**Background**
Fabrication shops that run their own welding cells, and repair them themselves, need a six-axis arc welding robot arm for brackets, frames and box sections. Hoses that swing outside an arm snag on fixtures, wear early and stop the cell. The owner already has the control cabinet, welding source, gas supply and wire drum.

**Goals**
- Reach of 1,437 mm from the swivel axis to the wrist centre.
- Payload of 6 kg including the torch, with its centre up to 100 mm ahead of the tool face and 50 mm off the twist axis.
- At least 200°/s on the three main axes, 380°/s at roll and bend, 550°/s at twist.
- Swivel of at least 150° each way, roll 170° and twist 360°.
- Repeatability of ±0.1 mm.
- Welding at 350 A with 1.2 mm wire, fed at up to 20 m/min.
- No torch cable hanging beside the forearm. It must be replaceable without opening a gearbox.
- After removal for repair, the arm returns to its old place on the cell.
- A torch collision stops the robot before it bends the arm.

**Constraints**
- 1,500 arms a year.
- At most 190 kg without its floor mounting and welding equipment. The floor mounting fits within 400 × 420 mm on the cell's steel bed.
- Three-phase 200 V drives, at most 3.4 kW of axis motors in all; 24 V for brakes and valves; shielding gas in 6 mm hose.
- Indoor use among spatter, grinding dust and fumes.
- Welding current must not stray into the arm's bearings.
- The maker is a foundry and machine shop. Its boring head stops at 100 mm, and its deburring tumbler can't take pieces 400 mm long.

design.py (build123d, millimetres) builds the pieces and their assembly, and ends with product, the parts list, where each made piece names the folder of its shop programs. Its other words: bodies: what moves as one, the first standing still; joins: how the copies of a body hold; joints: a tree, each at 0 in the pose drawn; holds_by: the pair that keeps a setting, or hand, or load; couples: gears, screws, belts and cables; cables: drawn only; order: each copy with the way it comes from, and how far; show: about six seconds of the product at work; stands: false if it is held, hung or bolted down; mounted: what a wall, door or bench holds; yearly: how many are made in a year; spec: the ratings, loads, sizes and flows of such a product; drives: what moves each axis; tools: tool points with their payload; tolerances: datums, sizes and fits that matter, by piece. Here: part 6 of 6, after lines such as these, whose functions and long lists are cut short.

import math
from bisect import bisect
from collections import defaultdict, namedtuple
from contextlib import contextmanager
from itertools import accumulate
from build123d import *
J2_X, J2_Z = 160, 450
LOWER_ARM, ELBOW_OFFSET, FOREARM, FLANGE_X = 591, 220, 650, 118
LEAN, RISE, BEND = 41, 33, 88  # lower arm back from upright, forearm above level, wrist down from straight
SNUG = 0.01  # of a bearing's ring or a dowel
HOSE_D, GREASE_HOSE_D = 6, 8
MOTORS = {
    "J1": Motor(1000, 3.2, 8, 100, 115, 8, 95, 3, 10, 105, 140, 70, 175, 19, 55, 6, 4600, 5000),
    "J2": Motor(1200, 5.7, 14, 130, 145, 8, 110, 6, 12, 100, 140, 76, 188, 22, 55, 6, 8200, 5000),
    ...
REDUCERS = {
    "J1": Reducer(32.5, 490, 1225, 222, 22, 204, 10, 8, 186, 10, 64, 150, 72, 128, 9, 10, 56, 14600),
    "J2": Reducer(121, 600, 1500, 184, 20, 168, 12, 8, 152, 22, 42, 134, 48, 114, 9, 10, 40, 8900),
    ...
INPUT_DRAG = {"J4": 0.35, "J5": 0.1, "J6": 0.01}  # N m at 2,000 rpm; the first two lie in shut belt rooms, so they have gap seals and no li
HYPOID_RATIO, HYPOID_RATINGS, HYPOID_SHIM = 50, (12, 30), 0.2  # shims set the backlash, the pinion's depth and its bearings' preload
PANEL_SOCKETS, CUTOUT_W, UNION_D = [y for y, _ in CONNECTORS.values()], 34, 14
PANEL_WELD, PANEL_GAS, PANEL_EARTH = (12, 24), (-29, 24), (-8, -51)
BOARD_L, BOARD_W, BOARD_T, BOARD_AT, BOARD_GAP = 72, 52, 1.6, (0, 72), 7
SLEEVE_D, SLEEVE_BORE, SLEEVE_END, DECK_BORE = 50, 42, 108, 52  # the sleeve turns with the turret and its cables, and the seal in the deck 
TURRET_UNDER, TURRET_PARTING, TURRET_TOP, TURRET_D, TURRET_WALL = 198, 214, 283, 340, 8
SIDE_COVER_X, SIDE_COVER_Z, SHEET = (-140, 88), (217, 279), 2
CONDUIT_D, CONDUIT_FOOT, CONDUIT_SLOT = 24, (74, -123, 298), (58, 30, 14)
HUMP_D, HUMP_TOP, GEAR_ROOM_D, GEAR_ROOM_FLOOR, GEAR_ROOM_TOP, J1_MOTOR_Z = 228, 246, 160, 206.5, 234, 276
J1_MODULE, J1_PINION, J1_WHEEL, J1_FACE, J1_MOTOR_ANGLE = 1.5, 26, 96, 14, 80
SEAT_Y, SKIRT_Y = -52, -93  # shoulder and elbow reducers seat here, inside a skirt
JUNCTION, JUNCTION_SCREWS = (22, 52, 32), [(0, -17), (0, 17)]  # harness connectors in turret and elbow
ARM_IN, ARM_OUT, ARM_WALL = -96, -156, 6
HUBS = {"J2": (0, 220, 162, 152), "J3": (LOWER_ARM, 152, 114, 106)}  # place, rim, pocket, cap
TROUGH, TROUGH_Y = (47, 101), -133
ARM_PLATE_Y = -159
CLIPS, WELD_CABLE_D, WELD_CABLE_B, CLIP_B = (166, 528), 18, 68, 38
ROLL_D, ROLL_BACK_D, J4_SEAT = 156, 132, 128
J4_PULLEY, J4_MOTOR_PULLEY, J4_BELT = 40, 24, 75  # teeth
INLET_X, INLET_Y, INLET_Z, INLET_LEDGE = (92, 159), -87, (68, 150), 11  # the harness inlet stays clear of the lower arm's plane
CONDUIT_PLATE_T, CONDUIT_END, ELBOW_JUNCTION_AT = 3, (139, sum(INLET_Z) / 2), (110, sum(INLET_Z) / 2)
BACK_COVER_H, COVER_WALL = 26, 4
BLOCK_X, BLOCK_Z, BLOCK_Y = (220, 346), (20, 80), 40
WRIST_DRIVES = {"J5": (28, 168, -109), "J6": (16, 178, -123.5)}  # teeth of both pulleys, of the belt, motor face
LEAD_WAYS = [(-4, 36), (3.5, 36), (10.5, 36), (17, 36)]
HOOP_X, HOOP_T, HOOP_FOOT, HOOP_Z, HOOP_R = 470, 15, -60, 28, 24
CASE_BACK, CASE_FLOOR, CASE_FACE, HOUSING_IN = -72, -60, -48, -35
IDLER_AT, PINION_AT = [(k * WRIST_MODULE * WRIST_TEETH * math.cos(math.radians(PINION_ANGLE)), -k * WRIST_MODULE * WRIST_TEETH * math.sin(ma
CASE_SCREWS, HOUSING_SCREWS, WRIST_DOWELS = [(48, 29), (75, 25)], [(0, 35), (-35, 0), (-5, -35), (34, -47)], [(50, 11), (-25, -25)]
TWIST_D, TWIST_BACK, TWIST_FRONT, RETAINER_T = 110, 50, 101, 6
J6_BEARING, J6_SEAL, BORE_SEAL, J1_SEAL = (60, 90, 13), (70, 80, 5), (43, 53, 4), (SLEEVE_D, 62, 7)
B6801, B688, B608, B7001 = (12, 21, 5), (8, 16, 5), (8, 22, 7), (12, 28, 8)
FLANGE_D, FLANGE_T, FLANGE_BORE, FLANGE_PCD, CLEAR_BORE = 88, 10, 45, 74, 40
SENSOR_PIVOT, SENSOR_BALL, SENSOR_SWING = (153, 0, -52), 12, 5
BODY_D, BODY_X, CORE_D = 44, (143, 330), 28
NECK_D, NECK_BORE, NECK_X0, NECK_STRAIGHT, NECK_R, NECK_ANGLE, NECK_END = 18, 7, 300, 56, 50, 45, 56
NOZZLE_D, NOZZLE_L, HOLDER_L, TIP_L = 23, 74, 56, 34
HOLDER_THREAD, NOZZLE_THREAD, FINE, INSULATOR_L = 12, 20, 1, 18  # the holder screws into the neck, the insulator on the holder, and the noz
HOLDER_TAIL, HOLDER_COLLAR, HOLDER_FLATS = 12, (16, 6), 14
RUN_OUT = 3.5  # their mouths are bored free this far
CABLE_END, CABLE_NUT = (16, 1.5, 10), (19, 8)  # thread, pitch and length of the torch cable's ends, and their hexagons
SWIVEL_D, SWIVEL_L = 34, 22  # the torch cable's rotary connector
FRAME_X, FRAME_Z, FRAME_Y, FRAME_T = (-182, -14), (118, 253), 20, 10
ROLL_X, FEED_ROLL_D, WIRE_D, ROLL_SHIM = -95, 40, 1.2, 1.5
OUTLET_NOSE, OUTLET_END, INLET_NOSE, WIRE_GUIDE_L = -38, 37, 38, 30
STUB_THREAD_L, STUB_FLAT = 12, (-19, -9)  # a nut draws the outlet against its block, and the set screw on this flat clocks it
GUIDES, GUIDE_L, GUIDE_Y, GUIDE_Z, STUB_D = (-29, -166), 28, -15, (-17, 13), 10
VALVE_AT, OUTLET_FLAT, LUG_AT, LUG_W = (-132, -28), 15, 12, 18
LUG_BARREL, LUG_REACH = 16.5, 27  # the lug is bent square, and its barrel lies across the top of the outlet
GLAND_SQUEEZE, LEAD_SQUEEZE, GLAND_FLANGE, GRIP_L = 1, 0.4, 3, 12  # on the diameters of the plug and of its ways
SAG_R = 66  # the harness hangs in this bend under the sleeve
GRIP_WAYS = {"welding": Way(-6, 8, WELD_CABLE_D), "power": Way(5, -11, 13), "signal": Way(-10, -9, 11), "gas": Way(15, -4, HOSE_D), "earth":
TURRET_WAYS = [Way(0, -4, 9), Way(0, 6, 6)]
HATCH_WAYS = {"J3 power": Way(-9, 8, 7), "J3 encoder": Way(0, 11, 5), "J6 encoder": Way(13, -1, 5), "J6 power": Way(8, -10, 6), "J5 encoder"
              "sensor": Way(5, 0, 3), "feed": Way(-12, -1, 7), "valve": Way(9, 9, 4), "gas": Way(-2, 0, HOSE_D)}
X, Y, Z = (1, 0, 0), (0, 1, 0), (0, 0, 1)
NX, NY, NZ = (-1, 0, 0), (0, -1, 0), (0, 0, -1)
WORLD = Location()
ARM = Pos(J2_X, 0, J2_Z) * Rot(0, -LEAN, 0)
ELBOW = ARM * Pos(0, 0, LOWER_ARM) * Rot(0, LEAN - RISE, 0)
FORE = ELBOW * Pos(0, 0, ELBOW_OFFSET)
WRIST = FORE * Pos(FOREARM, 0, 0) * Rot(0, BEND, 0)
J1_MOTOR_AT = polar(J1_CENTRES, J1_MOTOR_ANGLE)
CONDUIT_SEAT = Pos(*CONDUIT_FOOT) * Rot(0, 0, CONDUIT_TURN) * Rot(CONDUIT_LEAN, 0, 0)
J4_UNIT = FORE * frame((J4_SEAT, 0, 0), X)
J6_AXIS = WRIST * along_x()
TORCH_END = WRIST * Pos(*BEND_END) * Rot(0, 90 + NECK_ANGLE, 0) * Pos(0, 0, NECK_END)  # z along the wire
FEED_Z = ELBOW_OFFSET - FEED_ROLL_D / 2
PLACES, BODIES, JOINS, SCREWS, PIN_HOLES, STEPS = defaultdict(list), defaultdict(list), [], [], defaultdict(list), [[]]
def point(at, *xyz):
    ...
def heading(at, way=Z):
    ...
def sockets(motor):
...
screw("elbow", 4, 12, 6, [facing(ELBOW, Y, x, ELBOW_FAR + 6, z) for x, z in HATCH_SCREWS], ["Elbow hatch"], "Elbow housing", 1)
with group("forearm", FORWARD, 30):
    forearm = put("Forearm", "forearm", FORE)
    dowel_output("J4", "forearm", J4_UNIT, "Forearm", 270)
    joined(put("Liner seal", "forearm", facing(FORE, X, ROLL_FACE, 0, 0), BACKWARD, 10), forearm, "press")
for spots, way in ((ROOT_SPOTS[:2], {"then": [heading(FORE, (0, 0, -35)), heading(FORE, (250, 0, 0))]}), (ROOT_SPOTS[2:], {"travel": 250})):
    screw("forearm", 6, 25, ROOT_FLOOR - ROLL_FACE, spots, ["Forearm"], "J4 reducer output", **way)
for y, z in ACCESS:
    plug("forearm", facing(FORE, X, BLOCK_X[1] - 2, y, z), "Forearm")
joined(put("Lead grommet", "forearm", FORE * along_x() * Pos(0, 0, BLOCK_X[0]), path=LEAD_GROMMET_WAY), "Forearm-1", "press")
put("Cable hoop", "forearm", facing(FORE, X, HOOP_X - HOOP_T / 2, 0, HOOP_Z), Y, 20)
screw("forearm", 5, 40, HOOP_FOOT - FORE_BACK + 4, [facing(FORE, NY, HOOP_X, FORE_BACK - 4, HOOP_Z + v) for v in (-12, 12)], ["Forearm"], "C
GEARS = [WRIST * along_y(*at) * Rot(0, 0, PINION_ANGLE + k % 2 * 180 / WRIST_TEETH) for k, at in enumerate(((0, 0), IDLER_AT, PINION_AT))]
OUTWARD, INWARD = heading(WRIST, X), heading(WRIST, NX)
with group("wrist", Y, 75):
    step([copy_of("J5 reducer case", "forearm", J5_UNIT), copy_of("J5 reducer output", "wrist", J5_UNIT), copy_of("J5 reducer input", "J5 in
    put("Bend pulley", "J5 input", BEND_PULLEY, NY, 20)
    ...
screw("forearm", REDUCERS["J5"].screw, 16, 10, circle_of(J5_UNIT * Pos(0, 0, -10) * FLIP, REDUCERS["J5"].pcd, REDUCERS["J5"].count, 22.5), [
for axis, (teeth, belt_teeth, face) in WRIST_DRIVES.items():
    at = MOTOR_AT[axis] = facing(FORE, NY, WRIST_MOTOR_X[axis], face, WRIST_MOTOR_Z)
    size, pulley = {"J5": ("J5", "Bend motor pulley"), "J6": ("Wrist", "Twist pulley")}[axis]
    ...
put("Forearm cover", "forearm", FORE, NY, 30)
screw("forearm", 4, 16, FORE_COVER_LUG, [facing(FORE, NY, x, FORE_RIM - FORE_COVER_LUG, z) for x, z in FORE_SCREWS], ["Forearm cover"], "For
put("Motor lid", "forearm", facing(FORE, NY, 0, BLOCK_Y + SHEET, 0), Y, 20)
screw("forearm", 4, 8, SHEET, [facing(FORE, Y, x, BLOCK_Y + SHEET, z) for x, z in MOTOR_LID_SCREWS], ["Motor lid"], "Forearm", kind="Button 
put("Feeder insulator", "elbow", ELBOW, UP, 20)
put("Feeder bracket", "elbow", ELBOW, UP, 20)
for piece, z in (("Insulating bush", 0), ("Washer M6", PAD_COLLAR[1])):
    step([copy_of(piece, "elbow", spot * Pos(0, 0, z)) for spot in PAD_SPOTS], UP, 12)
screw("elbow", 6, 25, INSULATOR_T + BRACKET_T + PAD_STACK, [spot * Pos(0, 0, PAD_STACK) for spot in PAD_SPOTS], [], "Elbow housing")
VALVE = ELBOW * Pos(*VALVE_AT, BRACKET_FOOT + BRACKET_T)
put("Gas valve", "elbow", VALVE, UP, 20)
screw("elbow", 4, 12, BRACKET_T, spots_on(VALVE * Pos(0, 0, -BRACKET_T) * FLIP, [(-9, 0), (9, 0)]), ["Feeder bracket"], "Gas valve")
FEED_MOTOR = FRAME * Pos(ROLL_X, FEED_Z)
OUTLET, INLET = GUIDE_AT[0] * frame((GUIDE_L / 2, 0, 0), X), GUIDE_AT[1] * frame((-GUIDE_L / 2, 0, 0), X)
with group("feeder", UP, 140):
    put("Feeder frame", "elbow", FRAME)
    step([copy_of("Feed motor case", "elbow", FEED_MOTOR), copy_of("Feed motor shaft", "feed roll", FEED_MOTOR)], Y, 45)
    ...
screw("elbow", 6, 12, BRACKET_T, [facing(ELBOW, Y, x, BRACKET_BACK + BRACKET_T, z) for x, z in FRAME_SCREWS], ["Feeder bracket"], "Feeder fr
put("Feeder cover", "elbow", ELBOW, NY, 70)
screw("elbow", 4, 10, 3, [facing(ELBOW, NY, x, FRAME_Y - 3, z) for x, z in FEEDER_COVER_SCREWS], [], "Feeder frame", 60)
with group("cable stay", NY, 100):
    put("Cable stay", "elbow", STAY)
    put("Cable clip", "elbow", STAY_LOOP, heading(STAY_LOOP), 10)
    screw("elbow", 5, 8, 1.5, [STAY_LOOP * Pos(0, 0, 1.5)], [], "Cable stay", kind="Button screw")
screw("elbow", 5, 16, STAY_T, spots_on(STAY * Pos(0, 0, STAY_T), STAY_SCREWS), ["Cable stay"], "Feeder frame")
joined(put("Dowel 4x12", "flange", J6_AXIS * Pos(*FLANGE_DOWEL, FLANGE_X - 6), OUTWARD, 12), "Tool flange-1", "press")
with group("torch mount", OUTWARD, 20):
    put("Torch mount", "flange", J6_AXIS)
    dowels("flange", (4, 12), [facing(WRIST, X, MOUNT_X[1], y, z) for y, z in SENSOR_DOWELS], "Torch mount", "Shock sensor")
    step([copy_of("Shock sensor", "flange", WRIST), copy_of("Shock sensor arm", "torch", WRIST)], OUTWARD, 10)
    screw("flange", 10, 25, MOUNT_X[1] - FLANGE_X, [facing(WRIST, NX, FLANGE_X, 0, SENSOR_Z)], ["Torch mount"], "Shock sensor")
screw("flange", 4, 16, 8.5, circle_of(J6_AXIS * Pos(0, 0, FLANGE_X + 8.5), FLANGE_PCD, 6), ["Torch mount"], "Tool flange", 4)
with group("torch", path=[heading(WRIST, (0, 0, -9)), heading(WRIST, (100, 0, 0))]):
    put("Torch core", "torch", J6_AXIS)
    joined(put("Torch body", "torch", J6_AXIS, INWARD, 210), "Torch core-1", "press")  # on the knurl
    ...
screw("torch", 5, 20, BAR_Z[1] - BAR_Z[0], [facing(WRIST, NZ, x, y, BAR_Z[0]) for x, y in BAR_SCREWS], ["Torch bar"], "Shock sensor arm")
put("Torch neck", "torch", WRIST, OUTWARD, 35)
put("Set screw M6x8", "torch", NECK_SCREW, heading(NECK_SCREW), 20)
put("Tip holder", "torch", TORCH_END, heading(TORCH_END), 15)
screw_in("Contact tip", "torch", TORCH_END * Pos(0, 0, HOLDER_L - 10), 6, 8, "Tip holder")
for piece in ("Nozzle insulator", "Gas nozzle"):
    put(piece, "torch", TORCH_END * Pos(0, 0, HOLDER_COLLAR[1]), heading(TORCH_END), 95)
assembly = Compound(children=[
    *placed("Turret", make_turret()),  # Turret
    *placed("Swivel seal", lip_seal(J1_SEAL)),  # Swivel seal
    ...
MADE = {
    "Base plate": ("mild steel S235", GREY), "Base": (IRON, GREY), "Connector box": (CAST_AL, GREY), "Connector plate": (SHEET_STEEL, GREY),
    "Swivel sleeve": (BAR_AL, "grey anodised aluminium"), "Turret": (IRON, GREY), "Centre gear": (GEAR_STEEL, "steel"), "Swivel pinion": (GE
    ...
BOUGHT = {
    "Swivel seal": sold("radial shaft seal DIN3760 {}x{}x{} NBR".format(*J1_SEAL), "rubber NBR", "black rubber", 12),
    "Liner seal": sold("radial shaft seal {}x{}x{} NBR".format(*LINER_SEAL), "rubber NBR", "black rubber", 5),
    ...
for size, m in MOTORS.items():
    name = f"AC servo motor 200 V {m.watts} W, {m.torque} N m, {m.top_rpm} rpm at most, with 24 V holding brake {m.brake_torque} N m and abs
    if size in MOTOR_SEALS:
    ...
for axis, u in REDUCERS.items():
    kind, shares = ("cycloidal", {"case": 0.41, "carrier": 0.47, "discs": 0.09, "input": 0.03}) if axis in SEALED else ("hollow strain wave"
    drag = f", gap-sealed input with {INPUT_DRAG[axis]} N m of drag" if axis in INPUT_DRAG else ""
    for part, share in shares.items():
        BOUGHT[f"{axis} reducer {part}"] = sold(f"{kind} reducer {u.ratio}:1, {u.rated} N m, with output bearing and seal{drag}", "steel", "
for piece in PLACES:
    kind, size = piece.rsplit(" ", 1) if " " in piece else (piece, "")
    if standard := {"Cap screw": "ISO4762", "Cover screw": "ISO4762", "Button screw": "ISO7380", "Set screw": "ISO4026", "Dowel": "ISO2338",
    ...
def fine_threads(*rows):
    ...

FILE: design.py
FINE_THREADS = {"Tip holder": fine_threads((True, HOLDER_THREAD, HOLDER_COLLAR[1] + INSULATOR_L, HOLDER_COLLAR[1] + RUN_OUT - 1), (True, HOLDER_THREAD, -HOLDER_TAIL, 1 - RUN_OUT)),
                "Gas nozzle": fine_threads((False, NOZZLE_THREAD, RUN_OUT, INSULATOR_L + FINE)), "Wire outlet": fine_threads((True, STUB_D, OUTLET_NOSE, OUTLET_NOSE + STUB_THREAD_L))}
BOUGHT["Nozzle insulator"].update(fine_threads((False, HOLDER_THREAD, RUN_OUT, INSULATOR_L), (True, NOZZLE_THREAD, INSULATOR_L, RUN_OUT - 1)))


def hinge(name, on, moves, at, way=Z, span=None):
    return {"name": name, "type": "hinge", "on": on, "moves": moves, "at": point(at, 0, 0, 0), "axis": heading(at, way), **({"range": span} if span else {})}


def geared(follows, drive, ratio, follower, driver, **more):
    return {"follows": follows, "drive": drive, **({"ratio": ratio} if ratio else {}), "between": [follower, driver], **more}


def servo(joint, size, stage, speed, efficiency=0.8, **more):
    """What a motor gives at its joint through the gear or belt stage and the reducer, whose own ratings limit it."""
    ratio, rated, peak = REDUCERS[joint][:3] if joint in REDUCERS else (HYPOID_RATIO, *HYPOID_RATINGS)
    torque = (MOTORS[size].torque * stage - INPUT_DRAG.get(joint, 0)) * ratio * efficiency
    return {"joint": joint, "by": [f"{size} motor stator-1", f"{size} motor rotor-1"], "rated": int(min(torque, rated)), "peak": int(min(3 * torque, peak)), "speed": speed, "brake": True, **more}


class Held(tuple):
    """A leg of a cable that runs along its frame's z."""


def held(body, at, way, *heights):
    return Held((body, at, *((*way[:2], z) for z in heights)))


def course(legs):
    """Each leg is a body, a frame and points in that frame. For each point: its body, place and direction, and its frame's z."""
    bodies, ups, fast, way = zip(*[(leg[0], Vector(heading(leg[1])), isinstance(leg, Held), Vector(point(leg[1], *p))) for leg in legs for p in leg[2:]])
    runs = [b - a for a, b in zip(way, way[1:])]
    ways = [(a * b.length ** 2 + b * a.length ** 2).normalized() for a, b in zip(runs[:1] + runs, runs + runs[-1:])]
    return zip(bodies, way, [up * math.copysign(1, up.dot(t)) if straight else t for t, up, straight in zip(ways, ups, fast)], ups)


def cable(d, finish, *legs):
    return {"d": d, "finish": finish, "through": [[body, [round(v, 1) for v in p], [round(v, 3) for v in t]] for body, p, t, _ in course(legs)]}


def beside(aside, *legs):
    """The course of one of two conduits that lie side by side."""
    return [(body, WORLD, tuple(p + (t.cross(Vector(Y)).normalized() if abs(t.Y) < 0.7 else up) * aside)) for body, p, t, up in course(legs)]


def socket(body, axis, k):
    """The end of a motor's power lead (0) or encoder lead (1)."""
    y, z, high, d = sockets(MOTORS.get(axis, MOTORS["Wrist"]))[k]
    if axis in WRIST_DRIVES:  # the wrist motors' leads leave along the motor
        return held(body, MOTOR_AT[axis], (high - 2, y), z - d / 2)
    return held(body, facing(MOTOR_AT[axis], X, high, y, z), (0, 0), 0)


def bent(body, at, way, start, toward, *angles):
    """A quarter bend of just over three diameters that leaves a way at this height, toward an angle about its frame's z."""
    radius = 3.1 * way.d
    return [held(body, at * Pos(way.u, way.v, start) * Rot(0, 0, toward) * Pos(radius, 0) * Rot(0, angle, 0), (-radius, 0), 0) for angle in angles]


def up_the_sleeve(name, rise, toward):
    """From the grip in the connector box, in a free bend under the deck that takes the swivel's twist, to the grip in the sleeve; from there on it turns with the turret."""
    way, sag = GRIP_WAYS[name], [Pos(-SAG_R, 0, SLEEVE_END) * Rot(0, angle, 0) * Pos(SAG_R, 0, 0) for angle in (90, 60, 30, 0)]
    return (held("base", BOX_GRIP_AT, way, -GRIP_L, GLAND_FLANGE), *(held("base", at, way, 0) for at in sag),
            held("turret", SLEEVE_GRIP, way, -GRIP_L), *bent("turret", SLEEVE_GRIP, way, rise, toward, 0, 30, 60, 90))


def out_of_turret(gland, k, toward):
    at, way = TURRET_GLANDS[gland], TURRET_WAYS[k]
    return *bent("turret", at, way, -2, toward, -90, -60, -30, 0), held("turret", at, way, GLAND_FLANGE)


def out_of_elbow(name):
    """From the elbow's connector, under the roll motor and out through its own way in the hatch's grommet."""
    u, v, _ = HATCH_WAYS[name]
    return (held("elbow", ELBOW_JUNCTION, (0.7 * u, -v - 11), -JUNCTION[2]), ("elbow", ELBOW, *((x + u, y, z - v) for x, y, z in UNDER_ROLL_MOTOR)),
            held("elbow", HATCH_GLAND, (u, v), -COVER_WALL - 3, GLAND_FLANGE))


def hatch_lead(name, *legs, finish="black rubber"):
    return cable(HATCH_WAYS[name].d, finish, *out_of_elbow(name), *legs)


def at_turret_connector(way, along, z):
    """A terminal on the connector's side toward +x, or on its end toward -y."""
    x, y, _ = TURRET_JUNCTION.position
    return held("turret", facing(WORLD, way, *((x + JUNCTION[0] / 2, y + along, z) if way == X else (x + along, y - JUNCTION[1] / 2, z))), (0, 0), 0)


def through_roll(y, z):
    """From the hatch round the back of the elbow, and beside the torch cable through the roll axis."""
    return (("elbow", ELBOW, (112 - y, 116 - y, 126 + z), (56, 123 - 1.2 * y, 177 + z), (2 + y, 76, 214 + z), (14 + y / 2, y + 19, ELBOW_OFFSET + z), (37, y + 0.5, ELBOW_OFFSET + z), (50, y, ELBOW_OFFSET + z), (100, y, ELBOW_OFFSET + z)), ("forearm", FORE, (168, y, z)))


def gauged(at, d, **more):
    return {"at": list(at), "d": d, "size": "H7", "ra": 1.6, **more}


def drive_datums(axis, x, z):
    return [[x + REDUCERS[axis].pcd / 2, SEAT_Y, z], [x + REDUCERS[axis].body / 2, SEAT_Y + 12, z]]


def wrist_datums(side):
    """The joint face, the round dowel's hole and the diamond pin's."""
    return [[0, CASE_FACE, 40], *([x + 2, CASE_FACE + 3 * side, z] for x, z in WRIST_DOWELS)]


def drive_seats(axis, x, z):
    """The motor's pilot is finished with the reducer's seat, and lies at most 0.03 off its axis."""
    return [gauged((x, SEAT_Y + 12, z), REDUCERS[axis].body), gauged((x, -6, z), MOTORS[axis].pilot, position=0.06)]


IN_LUG, IN_STAY_CLIP, EARTH_WIRE = (OUTLET_FLAT + LUG_BARREL / 2, 0), (FRAME_Z[1] - ELBOW_OFFSET - WELD_CABLE_D / 2 - 1.5, 0), "#9bb82a plastic"
UNDER_ROLL_MOTOR = [(113, -33, 89), (113, -11, 70), (113, 7, 67), (112, 52, 105)]
GENERAL = "ISO 2768-mK"
RUBBER, CONDUIT = "black rubber", "black plastic"
CONDUIT_PITCH, IN_TROUGH, IN_CLIP = CONDUIT_D + 0.2, (-sum(TROUGH) / 2, TROUGH_Y - CONDUIT_D / 2), (-WELD_CABLE_B, ARM_PLATE_Y - SHEET - WELD_CABLE_D / 2 - 1.5)
# The two conduits are gripped in the turret, under both ends of the cable plate and in the elbow; each loop has the slack for its own axis.
SHOULDER_LOOPS = {-1: (("turret", WORLD, (119, -193, 331), (135, -203, 348), (148, -206, 401)), ("lower arm", ARM, (-31, -186, 23), (-57, -160, 70), (-74, -152, 91))),
                  1: (("turret", WORLD, (127, -157, 329), (151, -170, 349), (172, -192, 414)), ("lower arm", ARM, (-14, -195, 40), (-42, -180, 79), (-56, -166, 102)))}
HARNESS = (("lower arm", ARM, *((*IN_TROUGH, a) for a in (CLIPS[0] - 10, CLIPS[0] + 12, CLIPS[0] + 60, CLIPS[1] - 60, CLIPS[1] - 12, CLIPS[1] + 14))),
           ("elbow", ELBOW, (-64, -156, -8), (-36, -180, 30), (4, -204, 54), (50, -218, 72), (98, -212, 88), (130, -182, 101), (139, -140, 108), *((CONDUIT_END[0], y, CONDUIT_END[1]) for y in (INLET_Y - 9, INLET_Y + 5))))
WELD_SHOULDER_LOOP = (held("turret", WELD_SLEEVE, (0, 0), 24), ("turret", WORLD, (173, -171, 240), (175, -231, 257), (153, -272, 296), (112, -273, 339), (66, -244, 371), (36, -209, 411), (29, -182, 462)),
                      held("lower arm", ARM, IN_CLIP, CLIPS[0] - 8))
# This loop crosses the lower arm's plane, and the arm pushes it aside at the end of the elbow's back stroke.
WELD_ELBOW_LOOP = (held("lower arm", ARM, IN_CLIP, CLIPS[1] + 14), ("elbow", ELBOW, (-64, -198, -4), (-46, -241, 36), (-29, -260, 91), (-21, -260, 151), (-11, -232, 204), (-4, -181, 234), (-3, -118, 242)),
                   held("elbow", LUG, IN_STAY_CLIP, -LUG_REACH - 23))
TORCH_CABLE = (("forearm", FORE, (190, 0, 0), (340, 0, 5), (HOOP_X, 0, HOOP_Z), (575, 0, 44)), ("wrist", WRIST, (-36, 0, -48), (46, 0, 0)), ("flange", WRIST, (100, 0, 0)), ("torch", WRIST, (BODY_X[0] - SWIVEL_L, 0, 0)))
# Rails, all from the controller, whose amplifiers guard the motors against overload and whose stop circuit cuts them and lets the brakes fall:
# - 200 V three-phase from six amplifiers (peak 17, 21, 13, 5, 4 and 3 A; J1 to J3 on two pins a phase) with earth, and 24 V 3 A for the six brakes:
#   heavy-duty socket, power loom, the connectors in turret and elbow, one lead to each motor's power socket
# - 5 V 1 A and serial data for the six encoders, and 3.6 V from the battery board while the cabinet is off: signal socket, signal loom, one lead to each encoder
# - 24 V 4 A from the feed amplifier to the feed motor, with its encoder; 24 V 0.2 A output to the gas valve: signal loom
# - 24 V input from the shock sensor: signal loom, two cores in the torch cable, the slip ring in the torch swivel, a short lead on the flange
# - earth, 2.5 mm2: heavy-duty socket to the studs on connector plate and connector box, from there to the stud under the base's deck, and in each motor's power lead to its frame
# - welding current, 350 A at 36 V: welding socket, welding cable H01N2-D of 70 mm2, lug on the wire outlet, torch cable, torch swivel, contact tip; it returns through the work.
#   Wire, guides and the rims of both rolls are live with it; guide blocks, roll hub, the pressure roll's ceramic balls and the torch's body keep it from the feeder and the flange,
#   and the feeder insulator and its bushes keep the whole feeder from the arm
# - shielding gas: gas inlet, hose in the signal conduit, gas valve, wire outlet, torch cable, nozzle
# The cables from the cabinet, the gas supply and the wire conduit are drawn cut short. The looms and the gas hose run on inside the two conduits,
# and the hose passes beside the elbow's connector, though it is drawn from it
CABLES = [
    # to the base
    *(cable(18, "#38383c rubber", ("base", PANEL_TOP, (-66, y, 35), (-90, y, 35), (-130, y, 32))) for y in PANEL_SOCKETS),
    cable(WELD_CABLE_D, RUBBER, ("base", PANEL_TOP, (*PANEL_WELD, 30), (PANEL_WELD[0] - 1, PANEL_WELD[1], 38)),
          ("base", WORLD, (-425, 32, 122), (-438, 34, 66), (-410, 14, 20), (-366, -44, 9), (-326, -124, 9), (-284, -208, 9))),
    cable(HOSE_D, "#d9822b plastic", ("base", PANEL_TOP, (*PANEL_GAS, 17), (PANEL_GAS[0] - 1, PANEL_GAS[1], 22)),
          ("base", WORLD, (-400, 18, 84), (-404, -8, 46), (-386, -44, 10), (-346, -122, 3), (-302, -210, 3))),
    # in the base
    cable(3, EARTH_WIRE, ("base", EARTH, (16, 0, 3), (22, 0, 5)), ("base", PANEL_TOP, (22, -58, -28), (22, -72, -29), (22, PANEL_SOCKETS[0], -17))),
    cable(3, EARTH_WIRE, held("base", PANEL_TOP, (-22, PANEL_SOCKETS[0]), -17), ("base", WORLD, (-303, -49, 73), (-270, -17, 61)), held("base", BOX_GRIP_AT, GRIP_WAYS["earth"], -GRIP_L, GLAND_FLANGE),
          ("base", WORLD, (-205, 10, 81), (-207, 18, 89)), ("base", BOX_STUD, (20, 0, 3), (16, 0, 3))),
    cable(3, EARTH_WIRE, ("base", BOX_STUD, (16, 0, 3), (20, 0, 3)), ("base", WORLD, (-181, 4, 96), (-149, -10, 101), (-116, -24, 105)), ("base", BASE_STUD, (20, 0, 3), (16, 0, 3))),
    cable(4, RUBBER, ("base", BOARD, (0, 18, BOARD_T), (0, 18, 14)), ("base", PANEL_TOP, (27, 20, -42), (20, PANEL_SOCKETS[1] + 6, -34), (20, PANEL_SOCKETS[1], -17))),
    cable(GREASE_HOSE_D, "clear", ("base", GREASE_FITTING, (0, 0, 17), (0, 0, 23)), ("base", GREASE_ELBOW, (28, 0, 14), (22, 0, 14))),
    # through the swivel
    cable(GRIP_WAYS["power"].d, RUBBER, held("base", PANEL_TOP, (0, PANEL_SOCKETS[0]), -17), ("base", WORLD, (-299, -65, 90), (-282, -47, 82), (-267, -33, 80)),
          *up_the_sleeve("power", 21, 205), ("turret", WORLD, (-71, -33, 265)), at_turret_connector(X, -10, 267)),
    cable(GRIP_WAYS["signal"].d, RUBBER, held("base", PANEL_TOP, (0, PANEL_SOCKETS[1]), -17), *up_the_sleeve("signal", 25, 178), ("turret", WORLD, (-83, -14, 266)), at_turret_connector(X, 5, 266)),
    cable(HOSE_D, "blue plastic", held("base", PANEL_TOP, PANEL_GAS, -18), ("base", WORLD, (-288, 4, 72)), *up_the_sleeve("gas", 28, -79), ("turret", WORLD, (36, -57, 253), (54, -77, 260)), held("turret", CONDUIT_SEAT, (18, 0), -10)),
    cable(WELD_CABLE_D, RUBBER, held("base", PANEL_TOP, PANEL_WELD, -24), ("base", WORLD, (-290, 17, 100), (-265, 5, 93)), *up_the_sleeve("welding", 3, -10),
          ("turret", WORLD, (85, -5, 257), (119, -15, 244), (152, -41, 236)), held("turret", WELD_SLEEVE, (0, 0), -2), *WELD_SHOULDER_LOOP,
          ("lower arm", ARM, (*IN_CLIP, CLIPS[0] + 16), (-61, -174, 270), (-62, -174, 410), (*IN_CLIP, CLIPS[1] - 14)), *WELD_ELBOW_LOOP, held("elbow", LUG, IN_LUG, -LUG_REACH)),
    *(cable(WELD_CABLE_D + 2, CONDUIT, *loop) for loop in (WELD_SHOULDER_LOOP, WELD_ELBOW_LOOP)),  # spiral wrap, which takes the rubbing of the welding cable's two free loops
    # from the turret's connector
    cable(TURRET_WAYS[0].d, RUBBER, at_turret_connector(X, 21, 256), *out_of_turret(0, 0, 177), ("turret", WORLD, (-62, 14, 322), (-89, 42, 336), (-89, 84, 350)), socket("turret", "J1", 0)),
    cable(TURRET_WAYS[1].d, RUBBER, at_turret_connector(X, 22, 268), *out_of_turret(0, 1, 190), ("turret", WORLD, (-49, 34, 333), (-59, 63, 374), (-63, 93, 416)), socket("turret", "J1", 1)),
    cable(TURRET_WAYS[0].d, RUBBER, at_turret_connector(X, -21, 256), ("turret", WORLD, (-48, -48, 260), (30, -70, 267), (52, -74, 266), (120, -69, 255)), *out_of_turret(1, 0, 260),
          ("turret", WORLD, (153, 12, 314), (156, 33, 326), (158, 53, 337)), socket("turret", "J2", 0)),
    cable(TURRET_WAYS[1].d, RUBBER, at_turret_connector(X, -13, 254), ("turret", WORLD, (-51, -36, 255), (20, -40, 257), (77, -31, 259), (118, -14, 260)), *out_of_turret(1, 1, 215),
          ("turret", WORLD, (152, 46, 320), (155, 86, 339), (158, 126, 359)), socket("turret", "J2", 1)),
    cable(GRIP_WAYS["power"].d, RUBBER, at_turret_connector(NY, -4, 262), ("turret", WORLD, (-89, -94, 254), (-58, -104, 250), (5, -103, 254), (27, -104, 262)), held("turret", CONDUIT_SEAT, (-12, 0), -10)),
    cable(GRIP_WAYS["signal"].d, RUBBER, at_turret_connector(NY, 6, 275), ("turret", WORLD, (-88, -84, 268), (-66, -95, 263), (31, -88, 262), (50, -92, 269)), held("turret", CONDUIT_SEAT, (9, 0), -10)),
    *(cable(CONDUIT_D, CONDUIT, held("turret", CONDUIT_SEAT, (way * CONDUIT_PITCH / 2, 0), -8, 2), *loop, *beside(-way * CONDUIT_PITCH / 2, *HARNESS)) for way, loop in SHOULDER_LOOPS.items()),
    *(cable(5, RUBBER, ("elbow", ELBOW, (CONDUIT_END[0], INLET_Y + 5, z), (CONDUIT_END[0] - 5, INLET_Y + 17, z), (ELBOW_JUNCTION_AT[0] + JUNCTION[0] / 2, INLET_Y + 23, z)))
      for z in (CONDUIT_END[1] + way * CONDUIT_PITCH / 2 + core for way in (-1, 1) for core in (-3, 3))),  # the looms' cores, fanned out to the connector
    # from the elbow's connector
    hatch_lead("J3 power", ("elbow", ELBOW, (86, 102, 100), (48, 101, 97), (16, 80, 87)), socket("elbow", "J3", 0)),
    hatch_lead("J3 encoder", ("elbow", ELBOW, (83, 104, 91), (54, 116, 85), (25, 125, 77)), socket("elbow", "J3", 1)),
    *(cable(5, RUBBER, held("elbow", ELBOW_JUNCTION, (6, 20 - 12 * k), -JUNCTION[2]), ("elbow", ELBOW, *way), socket("elbow", "J4", 1 - k)) for k, way in enumerate((
        ((120, -40, 130), (148, -2, 140), (112, 33, 135), (110, 40, 129), (132, 53, 109)), ((144, -21, 98), (146, -16, 92), (137, 9, 77), (134, 17, 77), (128, 47, 95), (135, 47, 112))))),
    *(hatch_lead(f"{axis} {kind}", *through_roll(*roll), ("forearm", FORE, (BLOCK_X[0] - 1, *hole), (BLOCK_X[0] + 6, *hole), *way), socket("forearm", axis, kind == "encoder")) for hole, (axis, kind, roll, way) in zip(LEAD_WAYS, (
        ("J6", "encoder", (-2, 16), ((253, 6, 45), (260, 4, 49))), ("J6", "power", (4, 16), ((249, 8, 38), (257, 6, 40))),
        ("J5", "encoder", (10, 13), ((269, 25, 44), (291, 34, 49), (315, 31, 54))), ("J5", "power", (14, 8), ((270, 27, 34), (290, 36, 38), (317, 30, 43)))))),
    hatch_lead("feed", ("elbow", ELBOW, (58, 114, 116), (7, 124, 125), (-44, 132, 137)), held("elbow", ELBOW, (ROLL_X, 140), FEED_Z - 22)),
    hatch_lead("valve", ("elbow", ELBOW, (84, 103, 106), (25, 86, 102), (-36, 68, 103), (-98, 53, 104), (-162, 32, 105), (-169, 2, 102)), held("elbow", facing(VALVE, NX, -16, 0, 15), (0, 0), 0)),
    hatch_lead("gas", ("elbow", ELBOW, (88, 104, 117), (25, 88, 124), (-38, 68, 120), (-102, 51, 116), (-163, 37, 112), (-191, -6, 121)), held("elbow", facing(VALVE, NX, -32, 0, 41), (0, 0), 0), finish="blue plastic"),
    # The sensor's lead joins the torch cable at the feeder, and is drawn along its middle
    hatch_lead("sensor", ("elbow", ELBOW, (87, 94, 131), (65, 80, 155), (43, 61, 178), (30, 35, 200), (39, 9, 216), (70, 0, ELBOW_OFFSET), (100, 0, ELBOW_OFFSET)), *TORCH_CABLE),
    cable(HATCH_WAYS["sensor"].d, RUBBER, ("torch", WRIST, (137, SWIVEL_D / 2, 0), (138, 28, -4)), ("flange", WRIST, (142, 38, -30), (143, 30, -55), (143, 17, -58))),
    # gas and wire to the torch
    cable(HOSE_D, "blue plastic", held("elbow", facing(VALVE, X, 32, 0, 41), (0, 0), 0), ("elbow", ELBOW, (-54, -21, 127), (-10, -7, 147)), held("elbow", GAS_PORT, (0, 0), 17)),
    cable(22, "white plastic", ("elbow", OUTLET, (0, 0, OUTLET_END + CABLE_NUT[1]), (0, 0, 110)), *TORCH_CABLE),
    cable(4, "steel", ("torch", WRIST, (BODY_X[0] - SWIVEL_L, 0, 0), (NECK_X0, 0, 0), (NECK_X0 + NECK_STRAIGHT - 16, 0, 0), (NECK_X0 + NECK_STRAIGHT, 0, 0)), ("torch", TORCH_END, (0, 0, -NECK_END), (0, 0, 16 - NECK_END), (0, 0, 0), (0, 0, HOLDER_L - 18))),  # the torch cable's liner
    cable(WIRE_D, "copper", ("elbow", INLET, (0, 0, -58)), ("elbow", OUTLET, (0, 0, OUTLET_END + CABLE_NUT[1]))),  # the wire, on its way between the rolls
    cable(20, RUBBER, ("elbow", INLET, (0, 0, -58), (0, 0, -76)), ("elbow", ELBOW, (-292, 0, 216))),
    cable(12, "#a01c28 plastic", ("elbow", INLET, (0, 0, -58), (0, 0, -76)), ("elbow", ELBOW, (-292, 0, 216), (-348, 0, 202)),
          ("base", WORLD, (-692, 10, 744), (-713, 25, 612), (-686, 40, 469), (-580, 60, 368), (-433, 80, 344), (-300, 104, 370), (-164, 150, 380), (-96, 230, 330), (-130, 300, 160), (-200, 380, 6))),
]

product = {
    "name": "Six-axis arc welding robot arm",
    "yearly": 1500,
    "pieces": {**{name: {"folder": name.lower().replace(" ", "_"), "material": material, "finish": finish, **FINE_THREADS.get(name, {})} for name, (material, finish) in MADE.items()}, **BOUGHT},

    "bodies": {"base": BODIES["base"], **BODIES},
    "joins": JOINS,
    # Each axis has its full range; the controller keeps the links and the torch apart where two ranges would let them meet.
    "joints": [
        hinge("J1", "base", "turret", WORLD, Z, [-170, 170]),
        hinge("J2", "turret", "lower arm", ARM, Y, [LEAN - 90, LEAN + 155]),
        hinge("J3", "lower arm", "elbow", ELBOW, Y, [RISE - LEAN - 180, RISE - LEAN + 85]),
        hinge("J4", "elbow", "forearm", J4_UNIT, Z, [-190, 190]),
        hinge("J5", "forearm", "wrist", WRIST, Y, [-110 - BEND, 130 - BEND]),
        hinge("J6", "wrist", "flange", J6_AXIS, Z, [-400, 400]),
        hinge("J1 input", "turret", "J1 input", WORLD),
        hinge("J1 rotor", "turret", "J1 rotor", MOTOR_AT["J1"], NZ),
        hinge("J2 rotor", "turret", "J2 rotor", ARM, Y),
        hinge("J3 rotor", "elbow", "J3 rotor", ELBOW, Y),
        hinge("J4 input", "elbow", "J4 input", J4_UNIT),
        hinge("J4 rotor", "elbow", "J4 rotor", MOTOR_AT["J4"], NZ),
        hinge("J5 input", "forearm", "J5 input", WRIST, Y),
        hinge("J5 rotor", "forearm", "J5 rotor", MOTOR_AT["J5"], NZ),
        hinge("J6 pinion", "wrist", "J6 pinion", GEARS[2]),
        hinge("J6 idler", "wrist", "J6 idler", GEARS[1]),
        hinge("J6 shaft", "wrist", "J6 shaft", GEARS[0]),
        hinge("J6 rotor", "forearm", "J6 rotor", MOTOR_AT["J6"], NZ),
        {"name": "shock sensor", "type": "ball", "on": "flange", "moves": "torch", "at": point(WRIST, *SENSOR_PIVOT), "axis": OUTWARD,
         "range": {way: [-SENSOR_SWING, SENSOR_SWING] for way in ("tilt", "lean", "turn")}, "holds_by": ["Shock sensor-1", "Shock sensor arm-1"]},
        hinge("wire feed", "elbow", "feed roll", FEED_MOTOR, NZ),
        hinge("pressure roll", "elbow", "pressure roll", PRESSURE_ROLL),  # the wire turns it, and is drawn as a cable
    ],
    "couples": [
        geared("J1 input", "J1", -REDUCERS["J1"].ratio, "J1 reducer input-1", "J1 reducer discs-1", unit=True),
        geared("J1 rotor", "J1 input", -J1_WHEEL / J1_PINION, "Swivel pinion-1", "Centre gear-1"),
        geared("J2 rotor", "J2", REDUCERS["J2"].ratio, "J2 reducer input-1", "J2 reducer discs-1", unit=True),
        geared("J3 rotor", "J3", -REDUCERS["J3"].ratio, "J3 reducer input-1", "J3 reducer discs-1", unit=True),
        geared("J4 input", "J4", -REDUCERS["J4"].ratio, "J4 reducer input-1", "J4 reducer output-1", unit=True),
        geared("J4 rotor", "J4 input", None, "Roll motor pulley-1", "Roll pulley-1", belt="Roll belt-1"),
        geared("J5 input", "J5", -REDUCERS["J5"].ratio, "J5 reducer input-1", "J5 reducer output-1", unit=True),
        geared("J5 rotor", "J5 input", None, "Bend motor pulley-1", "Bend pulley-1", belt="Bend belt-1"),
        geared("J6 pinion", "J6", HYPOID_RATIO, "Hypoid pinion-1", "Hypoid ring gear-1", unit=True),  # a bought, matched pair of gears with no housing
        geared("J6 idler", "J6 pinion", -1, "Idler gear-1", "Wrist gear-2"),
        geared("J6 shaft", "J6 idler", -1, "Wrist gear-1", "Idler gear-1"),
        geared("J6 rotor", "J6 shaft", None, "Twist pulley-1", "Twist pulley-2", belt="Twist belt-1"),  # bending the wrist also turns this shaft, which the controller makes up for
    ],
    "drives": [
        servo("J1", "J1", J1_WHEEL / J1_PINION, 225),
        servo("J2", "J2", 1, 225),
        servo("J3", "J3", 1, 225),
        servo("J4", "J4", J4_PULLEY / J4_MOTOR_PULLEY, 425, 0.9),
        servo("J5", "J5", 1, 425, 0.9),
        servo("J6", "Wrist", 1, 629, 0.65, **{"with": "J5"}),
        {"joint": "wire feed", "by": ["Feed motor case-1", "Feed motor shaft-1"], "rated": 3, "peak": 6, "speed": 1200, "brake": False},
    ],
    "tools": [{"on": "Tool flange-1", "at": point(J6_AXIS, 0, 0, FLANGE_X), "payload_kg": 6}],
    "cables": CABLES,
    "order": STEPS[0],
    "show": [
        {"move": {"J1": -35, "J2": 52, "J3": 6, "J4": 25, "J5": -42, "J6": -120}, "seconds": 1.6},
        {"move": {"J1": 20, "J2": 46, "J3": 13, "J4": -20, "J5": -36, "J6": 120, "wire feed": 1440}, "seconds": 2.4, "steady": True},
        {"move": {"J1": 45, "J2": 25, "J3": -15, "J4": -100, "J5": -100, "J6": 300}, "seconds": 1.1},
        {"move": {"J1": 0, "J2": 0, "J3": 0, "J4": 0, "J5": 0, "J6": 0}, "seconds": 1.3},
    ],
    # Seats over 100 are too wide for the boring head: they are milled round, and each one is gauged.
    # At shoulder and elbow the motor's pilot is finished through the reducer's seat, in the same set-up.
    # In each wrist casting the pinion's seat is bored in one set-up with the dowel holes. The swivel motor's pilot and the twist bore are probed in from the finished seats.
    "tolerances": {
        "Turret": {"general": GENERAL, "datums": drive_datums("J2", J2_X, J2_Z),
                   "features": [gauged((0, 0, TURRET_UNDER + 5), REDUCERS["J1"].body, position=0.06), gauged((*J1_MOTOR_AT, J1_MOTOR_Z - 3), MOTORS["J1"].pilot, position=0.06), *drive_seats("J2", J2_X, J2_Z)]},
        "Elbow housing": {"general": GENERAL, "datums": drive_datums("J3", 0, 0),
                          "features": [*drive_seats("J3", 0, 0), gauged((J4_SEAT - 12, 0, ELBOW_OFFSET), REDUCERS["J4"].body)]},
        "Lower arm": {"general": GENERAL, "features": [gauged((0, ARM_IN - 2, HUBS[axis][0]), REDUCERS[axis].out_d) for axis in HUBS]},
        "Wrist arm": {"general": GENERAL, "datums": wrist_datums(-1),
                      "features": [gauged((PINION_AT[0], CASE_FLOOR - 10, PINION_AT[1]), B7001[1], size="H6", position=0.02), gauged((0, CASE_FLOOR - 3, 0), B6801[1] - SNUG, position=0.04)]},
        "Wrist housing": {"general": GENERAL, "datums": wrist_datums(1),
                          "features": [gauged((PINION_AT[0], CASE_FACE + 4, PINION_AT[1]), B7001[1], size="H6", position=0.02), gauged((TWIST_FRONT - 7, 0, 0), J6_BEARING[1], position=0.04)]},
        "Torch mount": {"general": GENERAL, "features": [gauged((0, 0, FLANGE_X - 2), FLANGE_D)]},
    },
    "stands": False,
    "mounted": ["Base plate-1"],
    "spec": {"grams": 170000 + 21000 + 6000, "volts": 200, "watts": sum(m.watts for m in MOTORS.values()),  # mass: arm, base plate, feeder and torch
             "flows": [{"of": "argon", "bar": 0.2, "in": point(J6_AXIS, 0, 0, BODY_X[0]), "out": point(TORCH_END, 0, 6.5, NOZZLE_L), "bore": 2.5}]},
}
